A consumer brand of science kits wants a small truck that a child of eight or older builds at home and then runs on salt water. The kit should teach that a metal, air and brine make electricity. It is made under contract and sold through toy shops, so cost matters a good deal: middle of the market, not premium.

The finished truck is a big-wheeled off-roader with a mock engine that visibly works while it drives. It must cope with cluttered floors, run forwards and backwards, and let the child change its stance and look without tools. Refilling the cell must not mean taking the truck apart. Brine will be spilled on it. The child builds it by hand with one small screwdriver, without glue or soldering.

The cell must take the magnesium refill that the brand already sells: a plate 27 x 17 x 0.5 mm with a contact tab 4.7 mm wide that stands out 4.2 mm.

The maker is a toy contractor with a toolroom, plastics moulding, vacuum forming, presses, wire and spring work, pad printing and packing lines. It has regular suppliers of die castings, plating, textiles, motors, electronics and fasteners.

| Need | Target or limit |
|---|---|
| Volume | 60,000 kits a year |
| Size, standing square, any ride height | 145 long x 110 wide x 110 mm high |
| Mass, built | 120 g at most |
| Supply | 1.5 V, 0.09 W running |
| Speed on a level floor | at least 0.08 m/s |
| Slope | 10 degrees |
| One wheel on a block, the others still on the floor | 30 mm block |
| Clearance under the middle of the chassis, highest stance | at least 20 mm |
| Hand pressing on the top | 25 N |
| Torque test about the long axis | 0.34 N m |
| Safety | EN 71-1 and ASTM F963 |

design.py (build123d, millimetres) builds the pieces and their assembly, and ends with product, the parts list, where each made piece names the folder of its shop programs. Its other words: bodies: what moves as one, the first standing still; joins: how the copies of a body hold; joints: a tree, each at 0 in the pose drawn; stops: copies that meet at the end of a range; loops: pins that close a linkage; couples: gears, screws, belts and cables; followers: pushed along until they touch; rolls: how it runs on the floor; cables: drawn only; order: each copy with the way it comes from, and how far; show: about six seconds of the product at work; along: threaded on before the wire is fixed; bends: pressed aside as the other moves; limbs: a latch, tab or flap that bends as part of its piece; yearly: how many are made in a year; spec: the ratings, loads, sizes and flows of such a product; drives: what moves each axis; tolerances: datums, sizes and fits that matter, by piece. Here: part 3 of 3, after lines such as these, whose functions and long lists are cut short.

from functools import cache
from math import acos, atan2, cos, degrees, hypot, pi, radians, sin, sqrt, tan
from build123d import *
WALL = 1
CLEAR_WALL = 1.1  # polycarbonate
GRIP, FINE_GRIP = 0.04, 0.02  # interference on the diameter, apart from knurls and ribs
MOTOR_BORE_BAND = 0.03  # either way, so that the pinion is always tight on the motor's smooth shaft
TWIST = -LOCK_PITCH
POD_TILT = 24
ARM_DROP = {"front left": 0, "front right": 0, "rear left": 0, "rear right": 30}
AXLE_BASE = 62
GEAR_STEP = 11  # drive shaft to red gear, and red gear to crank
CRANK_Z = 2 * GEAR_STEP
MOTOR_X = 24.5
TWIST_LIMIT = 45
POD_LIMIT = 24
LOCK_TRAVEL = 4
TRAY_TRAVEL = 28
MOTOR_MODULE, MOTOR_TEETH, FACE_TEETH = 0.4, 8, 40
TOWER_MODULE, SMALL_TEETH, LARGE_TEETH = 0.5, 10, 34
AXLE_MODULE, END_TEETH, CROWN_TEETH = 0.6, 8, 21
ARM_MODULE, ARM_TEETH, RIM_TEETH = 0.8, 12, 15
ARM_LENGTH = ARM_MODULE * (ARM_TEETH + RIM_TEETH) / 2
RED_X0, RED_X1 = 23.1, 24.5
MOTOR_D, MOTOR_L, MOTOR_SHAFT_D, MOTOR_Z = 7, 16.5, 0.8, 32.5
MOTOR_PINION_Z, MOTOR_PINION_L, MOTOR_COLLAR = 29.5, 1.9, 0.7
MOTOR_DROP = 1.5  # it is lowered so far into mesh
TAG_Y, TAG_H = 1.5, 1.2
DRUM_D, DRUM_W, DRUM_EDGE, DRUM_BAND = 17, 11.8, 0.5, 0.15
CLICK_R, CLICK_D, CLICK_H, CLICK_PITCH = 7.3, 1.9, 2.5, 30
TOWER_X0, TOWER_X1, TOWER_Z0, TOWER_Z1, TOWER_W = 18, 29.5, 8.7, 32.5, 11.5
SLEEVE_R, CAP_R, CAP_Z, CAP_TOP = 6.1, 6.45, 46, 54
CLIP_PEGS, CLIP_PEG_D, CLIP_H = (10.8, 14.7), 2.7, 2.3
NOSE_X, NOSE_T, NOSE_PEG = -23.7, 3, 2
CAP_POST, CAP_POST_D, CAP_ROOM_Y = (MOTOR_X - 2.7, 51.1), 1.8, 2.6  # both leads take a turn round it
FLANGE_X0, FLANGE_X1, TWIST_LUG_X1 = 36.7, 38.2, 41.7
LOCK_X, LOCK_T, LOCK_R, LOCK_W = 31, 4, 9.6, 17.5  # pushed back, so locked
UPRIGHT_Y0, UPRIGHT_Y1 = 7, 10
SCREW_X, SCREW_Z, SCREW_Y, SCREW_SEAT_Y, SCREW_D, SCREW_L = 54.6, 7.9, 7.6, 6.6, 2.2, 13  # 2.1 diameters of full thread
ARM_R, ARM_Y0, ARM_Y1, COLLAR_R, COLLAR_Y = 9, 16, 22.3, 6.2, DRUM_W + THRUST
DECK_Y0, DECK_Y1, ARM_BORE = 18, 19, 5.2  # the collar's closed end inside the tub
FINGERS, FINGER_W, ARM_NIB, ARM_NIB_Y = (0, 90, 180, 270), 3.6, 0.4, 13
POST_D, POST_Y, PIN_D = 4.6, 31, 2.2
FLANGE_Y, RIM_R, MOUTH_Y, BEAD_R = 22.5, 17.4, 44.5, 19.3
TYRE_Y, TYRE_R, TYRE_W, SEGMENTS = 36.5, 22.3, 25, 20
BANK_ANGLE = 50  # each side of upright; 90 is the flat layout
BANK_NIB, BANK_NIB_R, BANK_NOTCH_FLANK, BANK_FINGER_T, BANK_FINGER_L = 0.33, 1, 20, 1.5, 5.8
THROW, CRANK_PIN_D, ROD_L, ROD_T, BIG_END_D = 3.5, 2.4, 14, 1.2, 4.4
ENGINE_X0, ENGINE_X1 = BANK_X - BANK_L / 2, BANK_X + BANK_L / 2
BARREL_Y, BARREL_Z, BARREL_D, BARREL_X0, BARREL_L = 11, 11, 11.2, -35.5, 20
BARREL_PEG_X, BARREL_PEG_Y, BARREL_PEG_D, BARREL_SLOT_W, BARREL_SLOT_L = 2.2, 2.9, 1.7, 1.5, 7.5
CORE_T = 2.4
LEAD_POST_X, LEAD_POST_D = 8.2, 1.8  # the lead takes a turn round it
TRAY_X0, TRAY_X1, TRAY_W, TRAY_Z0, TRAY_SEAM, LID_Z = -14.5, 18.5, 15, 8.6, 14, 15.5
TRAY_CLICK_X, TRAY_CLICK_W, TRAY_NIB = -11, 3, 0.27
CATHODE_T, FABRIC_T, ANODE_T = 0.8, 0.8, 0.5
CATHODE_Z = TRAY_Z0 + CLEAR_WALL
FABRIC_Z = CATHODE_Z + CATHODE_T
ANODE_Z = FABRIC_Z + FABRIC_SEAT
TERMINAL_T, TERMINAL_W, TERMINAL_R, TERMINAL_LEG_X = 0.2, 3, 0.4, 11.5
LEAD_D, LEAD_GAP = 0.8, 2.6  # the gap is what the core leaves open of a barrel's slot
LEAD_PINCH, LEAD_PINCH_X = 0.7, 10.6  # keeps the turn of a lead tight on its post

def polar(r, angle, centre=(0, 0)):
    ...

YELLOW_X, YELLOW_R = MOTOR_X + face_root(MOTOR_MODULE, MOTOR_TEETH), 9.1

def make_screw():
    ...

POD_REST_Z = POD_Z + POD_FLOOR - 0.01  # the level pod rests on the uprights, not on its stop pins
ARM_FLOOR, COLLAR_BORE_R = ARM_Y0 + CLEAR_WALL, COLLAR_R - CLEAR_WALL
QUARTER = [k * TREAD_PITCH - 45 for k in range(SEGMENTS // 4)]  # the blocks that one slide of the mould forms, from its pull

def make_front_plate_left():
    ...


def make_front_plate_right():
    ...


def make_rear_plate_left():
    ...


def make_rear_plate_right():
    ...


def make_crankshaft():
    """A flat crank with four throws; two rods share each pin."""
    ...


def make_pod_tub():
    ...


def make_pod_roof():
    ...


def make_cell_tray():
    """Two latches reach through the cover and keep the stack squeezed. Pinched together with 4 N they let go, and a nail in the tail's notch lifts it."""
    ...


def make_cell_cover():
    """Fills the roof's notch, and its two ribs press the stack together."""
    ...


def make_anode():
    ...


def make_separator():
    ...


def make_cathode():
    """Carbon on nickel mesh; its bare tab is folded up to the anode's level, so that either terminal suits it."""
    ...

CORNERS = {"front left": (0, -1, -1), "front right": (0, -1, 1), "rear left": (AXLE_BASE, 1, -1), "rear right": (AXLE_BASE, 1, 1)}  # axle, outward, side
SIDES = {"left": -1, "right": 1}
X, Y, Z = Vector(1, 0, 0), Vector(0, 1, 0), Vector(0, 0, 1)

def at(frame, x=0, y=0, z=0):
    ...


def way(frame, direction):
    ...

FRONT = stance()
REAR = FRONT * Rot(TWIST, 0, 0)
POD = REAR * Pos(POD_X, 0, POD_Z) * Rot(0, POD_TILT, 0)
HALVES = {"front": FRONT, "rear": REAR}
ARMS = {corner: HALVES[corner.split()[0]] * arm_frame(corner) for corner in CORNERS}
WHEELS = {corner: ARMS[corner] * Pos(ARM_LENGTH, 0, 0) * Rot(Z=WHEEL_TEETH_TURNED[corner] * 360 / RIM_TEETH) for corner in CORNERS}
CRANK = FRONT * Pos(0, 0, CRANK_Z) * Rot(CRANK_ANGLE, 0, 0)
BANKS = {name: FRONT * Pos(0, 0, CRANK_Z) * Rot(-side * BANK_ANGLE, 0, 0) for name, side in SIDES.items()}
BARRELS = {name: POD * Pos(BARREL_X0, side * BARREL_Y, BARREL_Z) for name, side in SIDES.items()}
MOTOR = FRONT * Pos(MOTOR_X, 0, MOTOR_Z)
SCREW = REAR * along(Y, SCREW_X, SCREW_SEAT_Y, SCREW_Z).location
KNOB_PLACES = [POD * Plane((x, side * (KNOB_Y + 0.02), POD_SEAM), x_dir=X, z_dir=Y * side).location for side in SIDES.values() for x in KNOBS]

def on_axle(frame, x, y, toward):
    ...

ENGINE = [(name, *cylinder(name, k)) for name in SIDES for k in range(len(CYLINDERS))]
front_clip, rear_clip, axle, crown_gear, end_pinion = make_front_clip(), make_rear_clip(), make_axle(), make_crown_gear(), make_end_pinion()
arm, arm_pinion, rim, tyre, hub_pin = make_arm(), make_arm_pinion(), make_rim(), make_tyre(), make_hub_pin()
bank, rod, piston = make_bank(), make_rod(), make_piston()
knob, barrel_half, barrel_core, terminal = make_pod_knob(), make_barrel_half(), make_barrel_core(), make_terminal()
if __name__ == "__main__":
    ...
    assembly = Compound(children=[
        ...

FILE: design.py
        *[REAR * Rot(turn, 0, 0) * rear_clip for turn in (0, 180)],  # Rear clip
        SCREW * make_screw(),  # Screw-1
        *[place * arm for place in ARMS.values()],  # Arm
        *[on_axle(HALVES[corner.split()[0]], x, 0, side) * arm_pinion for corner, (x, _, side) in CORNERS.items()],  # Arm pinion
        *[place * rim for place in WHEELS.values()],  # Rim
        *[place * Pos(0, 0, TYRE_Y) * Rot(Z=-QUARTER[0]) * tyre for place in WHEELS.values()],  # Tyre
        *[place * Pos(0, 0, POST_Y) * hub_pin for place in WHEELS.values()],  # Hub pin
        CRANK * make_crankshaft(),  # Crankshaft-1
        *[place * rod for _, place, _ in ENGINE],  # Rod
        *[place * piston for _, _, place in ENGINE],  # Piston
        *[place * bank for place in BANKS.values()],  # Bank
        BANKS["left"] * make_front_plate_left(),  # Front plate left-1
        BANKS["right"] * make_front_plate_right(),  # Front plate right-1
        BANKS["left"] * make_rear_plate_left(),  # Rear plate left-1
        BANKS["right"] * make_rear_plate_right(),  # Rear plate right-1
        POD * make_pod_tub(),  # Pod tub-1
        POD * make_pod_roof(),  # Pod roof-1
        *[place * knob for place in KNOB_PLACES],  # Pod knob
        *[place * Rot(turn, 0, 0) * barrel_half for place in BARRELS.values() for turn in (0, 180)],  # Barrel half
        *[place * barrel_core for place in BARRELS.values()],  # Barrel core

        *[place * terminal for place in BARRELS.values()],  # Terminal
        POD * make_cell_tray(),  # Cell tray-1
        POD * Pos(0, 0, CATHODE_Z) * make_cathode(),  # Cathode-1
        POD * Pos(0, 0, (FABRIC_Z + ANODE_Z - FABRIC_T) / 2) * make_separator(),  # Separator-1
        POD * Pos(0, 0, ANODE_Z) * make_anode(),  # Anode-1
        POD * make_cell_cover(),  # Cell cover-1
    ])


# The product

WHITE, BLUE = "#f4f4f6 plastic", "#0672c4 translucent plastic"
ACETAL, WIRE = "acetal (POM)", "cold-heading steel C10C"
MADE = {
    ("ABS", WHITE): ["Front shell left", "Front shell right", "Nose plate", "Lock collar", "Rear shell left", "Rear shell right", "Rear clip", "Rim", "Hub pin", "Piston", "Front plate left", "Front plate right", "Rear plate left", "Rear plate right", "Pod tub", "Pod roof", "Pod knob", "Barrel half"],
    ("PC", BLUE): ["Front clip", "Arm", "Bank", "Barrel core", "Cell tray", "Cell cover"],
    (ACETAL, WHITE): ["Crank gear", "Drive gear", "End pinion", "Arm pinion", "Crankshaft", "Rod"],
    (ACETAL, "#f2c80f plastic"): ["Motor pinion", "Yellow gear"],
    (ACETAL, "#c8201e plastic"): ["Red gear"],
    (ACETAL, "#f07f1a plastic"): ["Crown gear"],
    (WIRE, "nickel"): ["Drive shaft", "Axle", "Red gear shaft", "Crank gear shaft"],
    ("TPE", "#2b2825 rubber"): ["Tyre"],
    ("phosphor bronze", "nickel"): ["Terminal"],
    ("fabric", "white fabric"): ["Separator"],
}
MOTOR_NAME = "coreless DC motor 7 x 16.5, 1.5 V 0.1 W"
pieces = {name: {"folder": name.lower().replace(" ", "_"), "material": material, "finish": finish} for (material, finish), names in MADE.items() for name in names}
pieces["Terminal"]["flexible"] = True
pieces["Motor case"] = {"bought": MOTOR_NAME, "material": "steel", "finish": "nickel", "grams": 2}
pieces["Motor rotor"] = {"bought": MOTOR_NAME, "material": "steel", "finish": "steel", "grams": 0.5}
pieces["Cathode"] = {"bought": "air cathode of a 1.5 V magnesium-air cell, carbon on nickel mesh", "material": "carbon", "finish": "black", "grams": 0.4}
pieces["Anode"] = {"bought": "magnesium AZ31 anode plate, 0.5 thick, refill of a 1.5 V magnesium-air cell", "material": "magnesium AZ31", "finish": "aluminium", "grams": 0.42}
pieces["Screw"] = {"bought": f"TAPPING {SCREW_D}x{SCREW_L}"}


def copies(name, *numbers):
    return [f"{name}-{n}" for n in numbers]


def hinge(name, on, frame, axis, point=(0, 0, 0), **more):
    return {"name": name, "type": "hinge", "on": on, "moves": name, "at": at(frame, *point), "axis": way(frame, axis), **more}


def slide(name, on, frame, axis, point=(0, 0, 0), **more):
    return {**hinge(name, on, frame, axis, point, **more), "type": "slide"}


def mesh(follows, drive, ratio, *between):
    return {"follows": follows, "drive": drive, "ratio": ratio, "between": list(between)}


def put(names, frame=None, direction=None, travel=None):
    names = [names] if isinstance(names, str) else names
    return {"put": names} if frame is None else {"put": names, "from": way(frame, direction), "travel": travel}


def group(name, *steps):
    return {"group": name, "steps": list(steps)}


LEVEL = -TWIST  # the twist at which both halves are in line
FLAT = 90 - BANK_ANGLE
SWUNG_DOWN = {f"{corner} arm": 2 * CLICK_PITCH - drop for corner, drop in ARM_DROP.items()}  # to the click at which the tyres clear the flat banks
bodies = {
    "front": ["Front shell left-1", "Front shell right-1", *copies("Front clip", 1, 2), "Nose plate-1", "Motor case-1", "Red gear shaft-1"],
    "motor": ["Motor rotor-1", "Motor pinion-1"],
    "yellow gear": ["Yellow gear-1"],
    "red gear": ["Red gear-1"],
    "crank": ["Crank gear-1", "Crank gear shaft-1", "Crankshaft-1"],
    "drive shaft": ["Drive shaft-1", "Drive gear-1", *copies("End pinion", 1, 2)],
    "front axle": ["Axle-1", "Crown gear-1", *copies("Arm pinion", 1, 2)],
    "rear axle": ["Axle-2", "Crown gear-2", *copies("Arm pinion", 3, 4)],
    "lock": ["Lock collar-1"],
    "rear": ["Rear shell left-1", "Rear shell right-1", *copies("Rear clip", 1, 2), "Screw-1"],
    "pod": ["Pod tub-1", "Pod roof-1", *copies("Pod knob", 1, 2, 3, 4), *copies("Barrel half", 1, 2, 3, 4), *copies("Barrel core", 1, 2), *copies("Terminal", 1, 2)],
    "cell": ["Cell tray-1", "Cathode-1", "Separator-1", "Anode-1", "Cell cover-1"],
}
joints = [
    hinge("drive shaft", "front", FRONT, X, (TOWER_X0, 0, 0), after={"left bank": 0, "right bank": 0}),  # it runs with the banks flat as well
    hinge("red gear", "front", FRONT, X, (RED_X0, 0, GEAR_STEP)),
    hinge("yellow gear", "front", FRONT, X, (YELLOW_X, 0, CRANK_Z)),
    hinge("motor", "front", MOTOR, Z),
    hinge("crank", "front", CRANK, X, (TOWER_X0, 0, 0)),
    # Unlocked, the ground twists the chassis as it drives; it is lifted only to be twisted by hand
    hinge("twist", "front", FRONT, X, (FLANGE_X0, 0, 0), moves="rear", range=[LEVEL - TWIST_LIMIT, LEVEL + TWIST_LIMIT], after={"lock": -LOCK_TRAVEL}, holds_by=["Lock collar-1", "Rear shell left-1"], lifted=True),
    # It goes home in line and at LOCK_PITCH to either side; between these its pins stand on the rear shells
    slide("lock", "front", FRONT, X, (LOCK_X + LOCK_T / 2, 0, 0), range=[-LOCK_TRAVEL, 0], holds_by=["lock click", "Front shell left-1"]),
    hinge("front axle", "front", FRONT, Y),
    hinge("rear axle", "rear", REAR, Y, (AXLE_BASE, 0, 0)),
    hinge("pod", "rear", POD, Y, range=[-POD_TILT, POD_LIMIT - POD_TILT], holds_by=["Pod tub-1", "left upright"]),
    slide("cell", "pod", POD, X, (0, 0, TRAY_SEAM), range=[0, TRAY_TRAVEL], comes_out=True, holds_by=["left tray click", "Cell tray-1"]),
]
couples = [
    mesh("red gear", "drive shaft", -LARGE_TEETH / SMALL_TEETH, "Red gear-1", "Drive gear-1"),
    mesh("yellow gear", "red gear", -LARGE_TEETH / SMALL_TEETH, "Yellow gear-1", "Red gear-1"),
    mesh("motor", "yellow gear", -FACE_TEETH / MOTOR_TEETH, "Motor pinion-1", "Yellow gear-1"),
    mesh("crank", "red gear", -SMALL_TEETH / LARGE_TEETH, "Crank gear-1", "Red gear-1"),
    mesh("front axle", "drive shaft", -END_TEETH / CROWN_TEETH, "Crown gear-1", "End pinion-1"),
    mesh("rear axle", "drive shaft", -END_TEETH / CROWN_TEETH, "Crown gear-2", "End pinion-2"),
]
stops = [
    *[{"joint": "twist", "at": LEVEL + limit, "between": ["Front shell left-1", "Rear shell left-1"]} for limit in (-TWIST_LIMIT, TWIST_LIMIT)],
    {"joint": "lock", "at": -LOCK_TRAVEL, "between": ["Lock collar-1", "Front shell left-1"]},
    {"joint": "lock", "at": 0, "between": ["Lock collar-1", "Rear shell left-1"]},
    *[{"joint": "pod", "at": limit - POD_TILT, "between": ["Pod tub-1", "left upright"]} for limit in (0, POD_LIMIT)],
    {"joint": "cell", "at": 0, "between": ["Cell tray-1", "Pod tub-1"]},
]
pressed = [
    ("Front shell left-1", "Front shell right-1"), ("Rear shell left-1", "Rear shell right-1"), ("Motor pinion-1", "Motor rotor-1"), ("Crank gear-1", "Crank gear shaft-1"),
    ("Drive gear-1", "Drive shaft-1"),
    *[(name, f"Front shell {side}-1") for name in ("Front clip-1", "Front clip-2", "Nose plate-1", "Motor case-1") for side in SIDES],
    *[(name, f"Rear shell {side}-1") for name in copies("Rear clip", 1, 2) for side in SIDES],
    *[(name, half) for name in copies("Pod knob", 1, 2, 3, 4) for half in ("Pod tub-1", "Pod roof-1")],
]
for n in (1, 2):
    pressed += [(f"End pinion-{n}", "Drive shaft-1"), (f"Crown gear-{n}", f"Axle-{n}"), (f"Terminal-{n}", f"Barrel core-{n}")]
    pressed += [(half, mate) for half in copies("Barrel half", 2 * n - 1, 2 * n) for mate in (f"Barrel core-{n}", "Pod tub-1")]
snapped = [("Cell cover-1", "Cell tray-1")]
limbs, followers, loops, wheel_steps, engine_steps = [], [], [], [], []


def click(name, of, rides_on, frame, corners, root, axis, lift):
    """A sprung part of a moulding, which bends about its root by lift degrees to pass from one click to the next."""
    limbs.append({"name": name, "of": of, "box": [[f(pair) for pair in zip(*corners)] for f in (min, max)], "at": at(frame, *root), "axis": way(frame, axis), "range": [0, lift]})
    followers.append({"joint": name, "between": [name, rides_on], "toward": -1})


click("lock click", "Lock collar-1", "Front shell left-1", FRONT, ((LOCK_X - 0.1, -4.8, 2.4), (LOCK_X + LOCK_T + 0.1, 1.8, 6.6)), (LOCK_X + LOCK_T / 2, -4.8, 3.6), X, 4.5)
for name, side in SIDES.items():  # the pod's cheek gives too, and shares this bend
    click(f"{name} upright", f"Rear shell {name}-1", "Pod tub-1", REAR, ((58.5, side * (UPRIGHT_Y0 - 0.1), 9.2), (73, side * (UPRIGHT_Y1 + 1.1), POD_REST_Z + 0.1)), (65, side * 8.5, 9.2), X * -side, 1.2)
    post = [(TRAY_CLICK_X + k * (TRAY_CLICK_W / 2 + 0.1), side * y, z) for k, y, z in ((-1, TRAY_W - 0.6, 6.8), (1, TRAY_W + 1.5, TRAY_SEAM))]
    click(f"{name} tray click", "Pod tub-1", "Cell tray-1", POD, post, (TRAY_CLICK_X, side * (TRAY_W + 0.7), 6.8), X * -side, 3.5)

for n, (corner, (x, outward, side)) in enumerate(CORNERS.items(), 1):
    half, hand = corner.split()
    shell, arm_name, wheel_name = f"{half.title()} shell {hand}-1", f"{corner} arm", f"{corner} wheel"
    bodies[arm_name], bodies[wheel_name] = [f"Arm-{n}", f"Hub pin-{n}"], [f"Rim-{n}", f"Tyre-{n}"]
    joints += [
        hinge(arm_name, half, HALVES[half], Y * outward, (x, side * DRUM_W, 0), range=[0, 360], holds_by=[f"{corner} click 1", shell]),  # a full turn, with no stop
        hinge(wheel_name, arm_name, ARMS[corner], Z * side, (ARM_LENGTH, 0, FLANGE_Y)),
    ]
    # Swinging the arm also rolls the wheel round its pinion, by 0.8 of the swing
    couples.append(mesh(wheel_name, f"{half} axle", -ARM_TEETH / RIM_TEETH, f"Rim-{n}", f"Arm pinion-{n}"))
    for k, turn in enumerate(FINGERS, 1):
        finger = lambda r, aside, y: tuple((Rot(Z=turn) * Pos(r, aside, y)).position)
        corners = finger(COLLAR_BORE_R - 0.6, -FINGER_W / 2 - 0.2, COLLAR_Y - 0.1), finger(COLLAR_R + 0.8, FINGER_W / 2 + 0.2, DECK_Y0 - 0.1)
        click(f"{corner} click {k}", f"Arm-{n}", shell, ARMS[corner], corners, finger(COLLAR_R - CLEAR_WALL / 2, 0, DECK_Y0 - 0.1), finger(0, 1, 0), 5.5)
    pressed.append((f"Hub pin-{n}", f"Arm-{n}"))
    snapped += [(f"Arm pinion-{n}", f"Axle-{(n + 1) // 2}"), (f"Tyre-{n}", f"Rim-{n}")]
    wheel_steps += [
        put(f"Arm-{n}", ARMS[corner], Z, 18), put(f"Arm pinion-{n}", ARMS[corner], Z, 22),
        group(wheel_name, put(f"Rim-{n}"), put(f"Tyre-{n}", ARMS[corner], -Z, 32)), put(f"@{wheel_name}", ARMS[corner], Z, 12), put(f"Hub pin-{n}", ARMS[corner], Z, 30),
    ]

for n, (name, rod_place, piston_place) in enumerate(ENGINE, 1):
    bodies[f"rod {n}"], bodies[f"piston {n}"] = [f"Rod-{n}"], [f"Piston-{n}"]
    joints += [hinge(f"rod {n}", "crank", rod_place, Z, (0, 0, ROD_T / 2)), slide(f"piston {n}", f"{name} bank", piston_place, Z)]
    loops.append({"between": [f"rod {n}", f"piston {n}"], "at": at(rod_place, ROD_L, 0, ROD_T / 2), "axis": way(rod_place, Z)})
    engine_steps += [group(f"piston {n}", put(f"Piston-{n}"), put(f"Rod-{n}", piston_place, X, 4)), put(f"@piston {n}", rod_place, X, 10)]

for n, (name, side) in enumerate(SIDES.items(), 1):
    plates = [f"Front plate {name}-1", f"Rear plate {name}-1"]
    click(f"{name} bank click", plates[0], "Nose plate-1", BANKS[name], ((NOSE_X, -1.5 * side, -4.2), (ENGINE_X0 + 0.1, (BANK_FINGER_L - 0.5) * side, -6.6)), (ENGINE_X0, (BANK_FINGER_L - 0.5) * side, -5.75), X * side, 5.6)
    bodies[f"{name} bank"] = [f"Bank-{n}", *plates]
    joints.insert(0, hinge(f"{name} bank", "front", BANKS[name], X * -side, (ENGINE_X0 - 1, 0, 0), range=[0, FLAT], after={f"front {name} arm": SWUNG_DOWN[f"front {name} arm"]}, holds_by=[f"{name} bank click", "Nose plate-1"], lifted=True))
    stops += [{"joint": f"{name} bank", "at": end, "between": [plates[0], f"Front shell {name}-1"]} for end in (0, FLAT)]
    pressed += [(plate, f"Bank-{n}") for plate in plates]
    engine_steps += [put(f"Bank-{n}", BANKS[name], Z, 18), put(plates[0], FRONT, -X, 8), put(plates[1], FRONT, X, 8)]


def barrel_steps(n, place):
    return [
        group(f"barrel {n}", put(f"Barrel core-{n}"), put(f"Terminal-{n}", place, Z, 8), put(f"Barrel half-{2 * n - 1}", place, Z, 8), put(f"Barrel half-{2 * n}", place, -Z, 8)),
        put(f"@barrel {n}", place, -X, 20),
    ]


UNLOCKED = {"Lock collar-1": way(FRONT, -X * LOCK_TRAVEL)}
order = [
    put("Front shell right-1"),
    group("front axle", put("Axle-1"), put("Crown gear-1", FRONT, Y, 32)), put("@front axle", FRONT, -Y, 40),
    # Red and crank gears go into the half bores together, one in each hand; the drive gear is rolled in under them, and the motor is lowered into mesh
    group("crank gear", put("Crank gear shaft-1"), put("Crank gear-1", FRONT, -X, 8), put("Yellow gear-1", FRONT, X, 16)),
    group("red gear", put("Red gear shaft-1"), put("Red gear-1", FRONT, X, 16)),
    group("upper gears", put("@crank gear"), put("@red gear", FRONT, -Z, 6)), put("@upper gears", FRONT, -Y, 34),
    group("drive shaft", put("Drive shaft-1"), put("Drive gear-1", FRONT, -X, 22), put("End pinion-1", FRONT, -X, 8), put("End pinion-2", FRONT, X, 8)),
    {"put": ["@drive shaft"], "turn": {"at": at(FRONT, z=TOWER_MODULE * LARGE_TEETH / 2), "axis": way(FRONT, -X), "angle": 17}, "path": [way(FRONT, (0, -0.3, -1.1)), way(FRONT, -Y * 30)]},
    group("motor", put(["Motor case-1", "Motor rotor-1"]), put("Motor pinion-1", FRONT, -Z, 8)),
    {"put": ["@motor"], "path": [way(FRONT, Z * MOTOR_DROP), way(FRONT, -Y * 30)]},
    put("Front shell left-1", FRONT, -Y, 26),
    {"put": ["Front clip-1"], "path": [way(FRONT, Z * (CLIP_H + 0.05)), way(FRONT, -Y * 30)]},
    put("Front clip-2", FRONT, -Z, 10),
    group("engine", put("Crankshaft-1"), *engine_steps, put("Nose plate-1", FRONT, -X, 10)), put("@engine", FRONT, -X, 48),  # the nose plate keeps rings and crank in line
    put("Lock collar-1", FRONT, X, 34),
    {**put("Rear shell right-1", REAR, Y, 20), "aside": UNLOCKED},
    group("rear axle", put("Axle-2"), put("Crown gear-2", REAR, -Y, 32)), put("@rear axle", REAR, -Y, 40),
    group("pod", put("Pod tub-1"), put("Pod roof-1", POD, Z, 8), *[put(f"Pod knob-{n}", place, Z, 5) for n, place in enumerate(KNOB_PLACES, 1)], *barrel_steps(1, BARRELS["left"]), *barrel_steps(2, BARRELS["right"])),
    put("@pod", REAR, -Y, 40),
    {**put("Rear shell left-1", REAR, -Y, 26), "aside": UNLOCKED},
    put("Screw-1", REAR, Y, 20),
    put("Rear clip-1", REAR, Z, 8), put("Rear clip-2", REAR, -Z, 8),
    *wheel_steps,
    group("cell", put("Cell tray-1"), *[put(name, POD, Z, 10) for name in bodies["cell"][1:]]), put("@cell", POD, X, TRAY_TRAVEL + 4),
]


def lead(colour, side, loop, approach):
    """From a tag of the motor round the cap's post, out through its slot, along a slack loop, and round the post in a barrel to the terminal."""
    hand, place = SIDES[side], BARRELS[side]
    points = [("front", at(MOTOR, 0, hand * TAG_Y, MOTOR_L + TAG_H), way(FRONT, -X))]
    for k, angle in enumerate(range(270, -271, -90)):
        x, z = polar((CAP_POST_D + LEAD_D) / 2 + 0.05, angle, CAP_POST)
        points.append(("front", at(FRONT, x, hand * (2.1 - 0.25 * k), z), way(FRONT, (sin(radians(angle)), 0, -cos(radians(angle))))))
    free = [("front", at(FRONT, MOTOR_X, hand * 0.6, CAP_TOP - 0.4)), *[("front", at(FRONT, *point)) for point in loop], ("pod", at(place, *approach)), ("pod", at(place, BARREL_SLOT_L - LEAD_GAP / 2, 0, (BARREL_D - WALL) / 2))]
    legs = [(Vector(b) - Vector(a)).normalized() for (_, a), (_, b) in zip(free, free[1:])]
    headings = [way(FRONT, Z), *[list((a + b).normalized()) for a, b in zip(legs, legs[1:])], way(POD, -Z)]
    points += [(*point, heading) for point, heading in zip(free, headings)]
    for k, angle in enumerate(range(90, -271, -90)):
        x, y = polar((LEAD_POST_D + LEAD_D) / 2 + 0.05, angle, (LEAD_POST_X, 0))
        points.append(("pod", at(place, x, y, 3.2 - 0.38 * k), way(POD, (sin(radians(angle)), -cos(radians(angle)), 0))))
    points += [("pod", at(place, x, y, z), way(POD, X)) for x, y, z in ((LEAD_PINCH_X, 1, (CORE_T + LEAD_PINCH) / 2), (TERMINAL_LEG_X + 1.5, 0.8, CORE_T / 2 + TERMINAL_T + LEAD_D / 2))]
    return {"d": LEAD_D, "finish": f"{colour} plastic", "through": [list(point) for point in points]}


def scene(seconds, move, banks=0):
    return {"move": {"left bank": banks, "right bank": banks, **move}, "seconds": seconds}


VOLTS, OHMS, IDLE_AMPS, AMPS, IDLE_RPM = 1.5, 7.5, 0.015, 0.06, 10000
TORQUE_CONSTANT = (VOLTS - IDLE_AMPS * OHMS) / (IDLE_RPM * pi / 30)
RATIO, EFFICIENCY = FACE_TEETH / MOTOR_TEETH * (LARGE_TEETH / SMALL_TEETH) ** 2, 0.65  # motor to drive shaft
SHAFT_RATED, SHAFT_STALL = [TORQUE_CONSTANT * (amps - IDLE_AMPS) * RATIO * EFFICIENCY for amps in (AMPS, VOLTS / OHMS)]
SHAFT_SPEED = round(degrees((VOLTS - AMPS * OHMS) / TORQUE_CONSTANT) / RATIO)

product = {
    "name": "Salt-water fuel cell truck",
    "yearly": 60000,
    "pieces": pieces,
    "bodies": bodies,
    "joins": [[*pair, "press"] for pair in pressed] + [[*pair, "snap"] for pair in snapped],
    "joints": joints,
    "stops": stops,
    "loops": loops,
    "couples": couples,
    "limbs": limbs,
    "followers": followers,
    "bends": [["Terminal-1", "Anode-1"], ["Terminal-2", "Cathode-1"]],
    "drives": [{"joint": "drive shaft", "by": ["Motor case-1", "Motor rotor-1"], "rated": SHAFT_RATED, "peak": SHAFT_STALL, "speed": SHAFT_SPEED}],
    # One rail: the magnesium-air cell, 1.5 V, 60 mA running and at most 0.2 A at stall. There is no driver, board or sensor.
    # The cell limits its own current, so that a short makes under 1 W and needs no fuse.
    # Plus: cathode, right terminal, red lead, motor. Minus: motor, black lead, left terminal, anode.
    # The tray is the switch and the stop: pulled out, it leaves both terminals. Swapping the barrels reverses the motor.
    "cables": [
        lead("black", "left", [(21, -3, 57), (16.5, -5, 60.5), (10, -2, 62), (11, 3, 61), (19, 5, 59.5), (36, 8.5, 59.5)], (3, -3.5, 11)),
        lead("red", "right", [(23, 1.5, 56.5), (19.5, 0.5, 59.5), (12.5, 3, 60.5), (14.5, 9, 57), (27, 25, 44)], (2.5, 0, 6.8)),
    ],
    "order": order,
    "tolerances": {"Motor pinion": {"features": [{"at": [0, 0, MOTOR_PINION_L / 2], "d": MOTOR_SHAFT_D - GRIP, "size": [-MOTOR_BORE_BAND, MOTOR_BORE_BAND]}]}},
    "rolls": {"along": [-1, 0, 0], "wheels": [["front left wheel", "Tyre-1"], ["front right wheel", "Tyre-2"]], "driven_by": "front left wheel"},
    "show": [
        scene(0.3, {"lock": -LOCK_TRAVEL}),
        scene(0.8, {"twist": LEVEL, "pod": -POD_TILT, **SWUNG_DOWN}),
        scene(0.6, {"cell": TRAY_TRAVEL / 2}, banks=FLAT),
        scene(0.6, {"cell": 0}),
        scene(0.8, {"twist": 0, "pod": 0, **dict.fromkeys(SWUNG_DOWN, 0)}),
        scene(0.3, {"lock": 0}),
        {**scene(3, {"drive shaft": -3 * SHAFT_SPEED}), "steady": True},
    ],
    "spec": {
        "grams": 90, "volts": VOLTS, "watts": VOLTS * AMPS,
        "loads": [{"joint": "twist", "newton_metres": 0.34}, {"on": "Front shell left-1", "newtons": 25, "way": [0, 0, -1], "at": at(FRONT, MOTOR_X, -4, CAP_TOP - 0.2)}],  # a toy's torque test, and a hand on the tower
    },
}
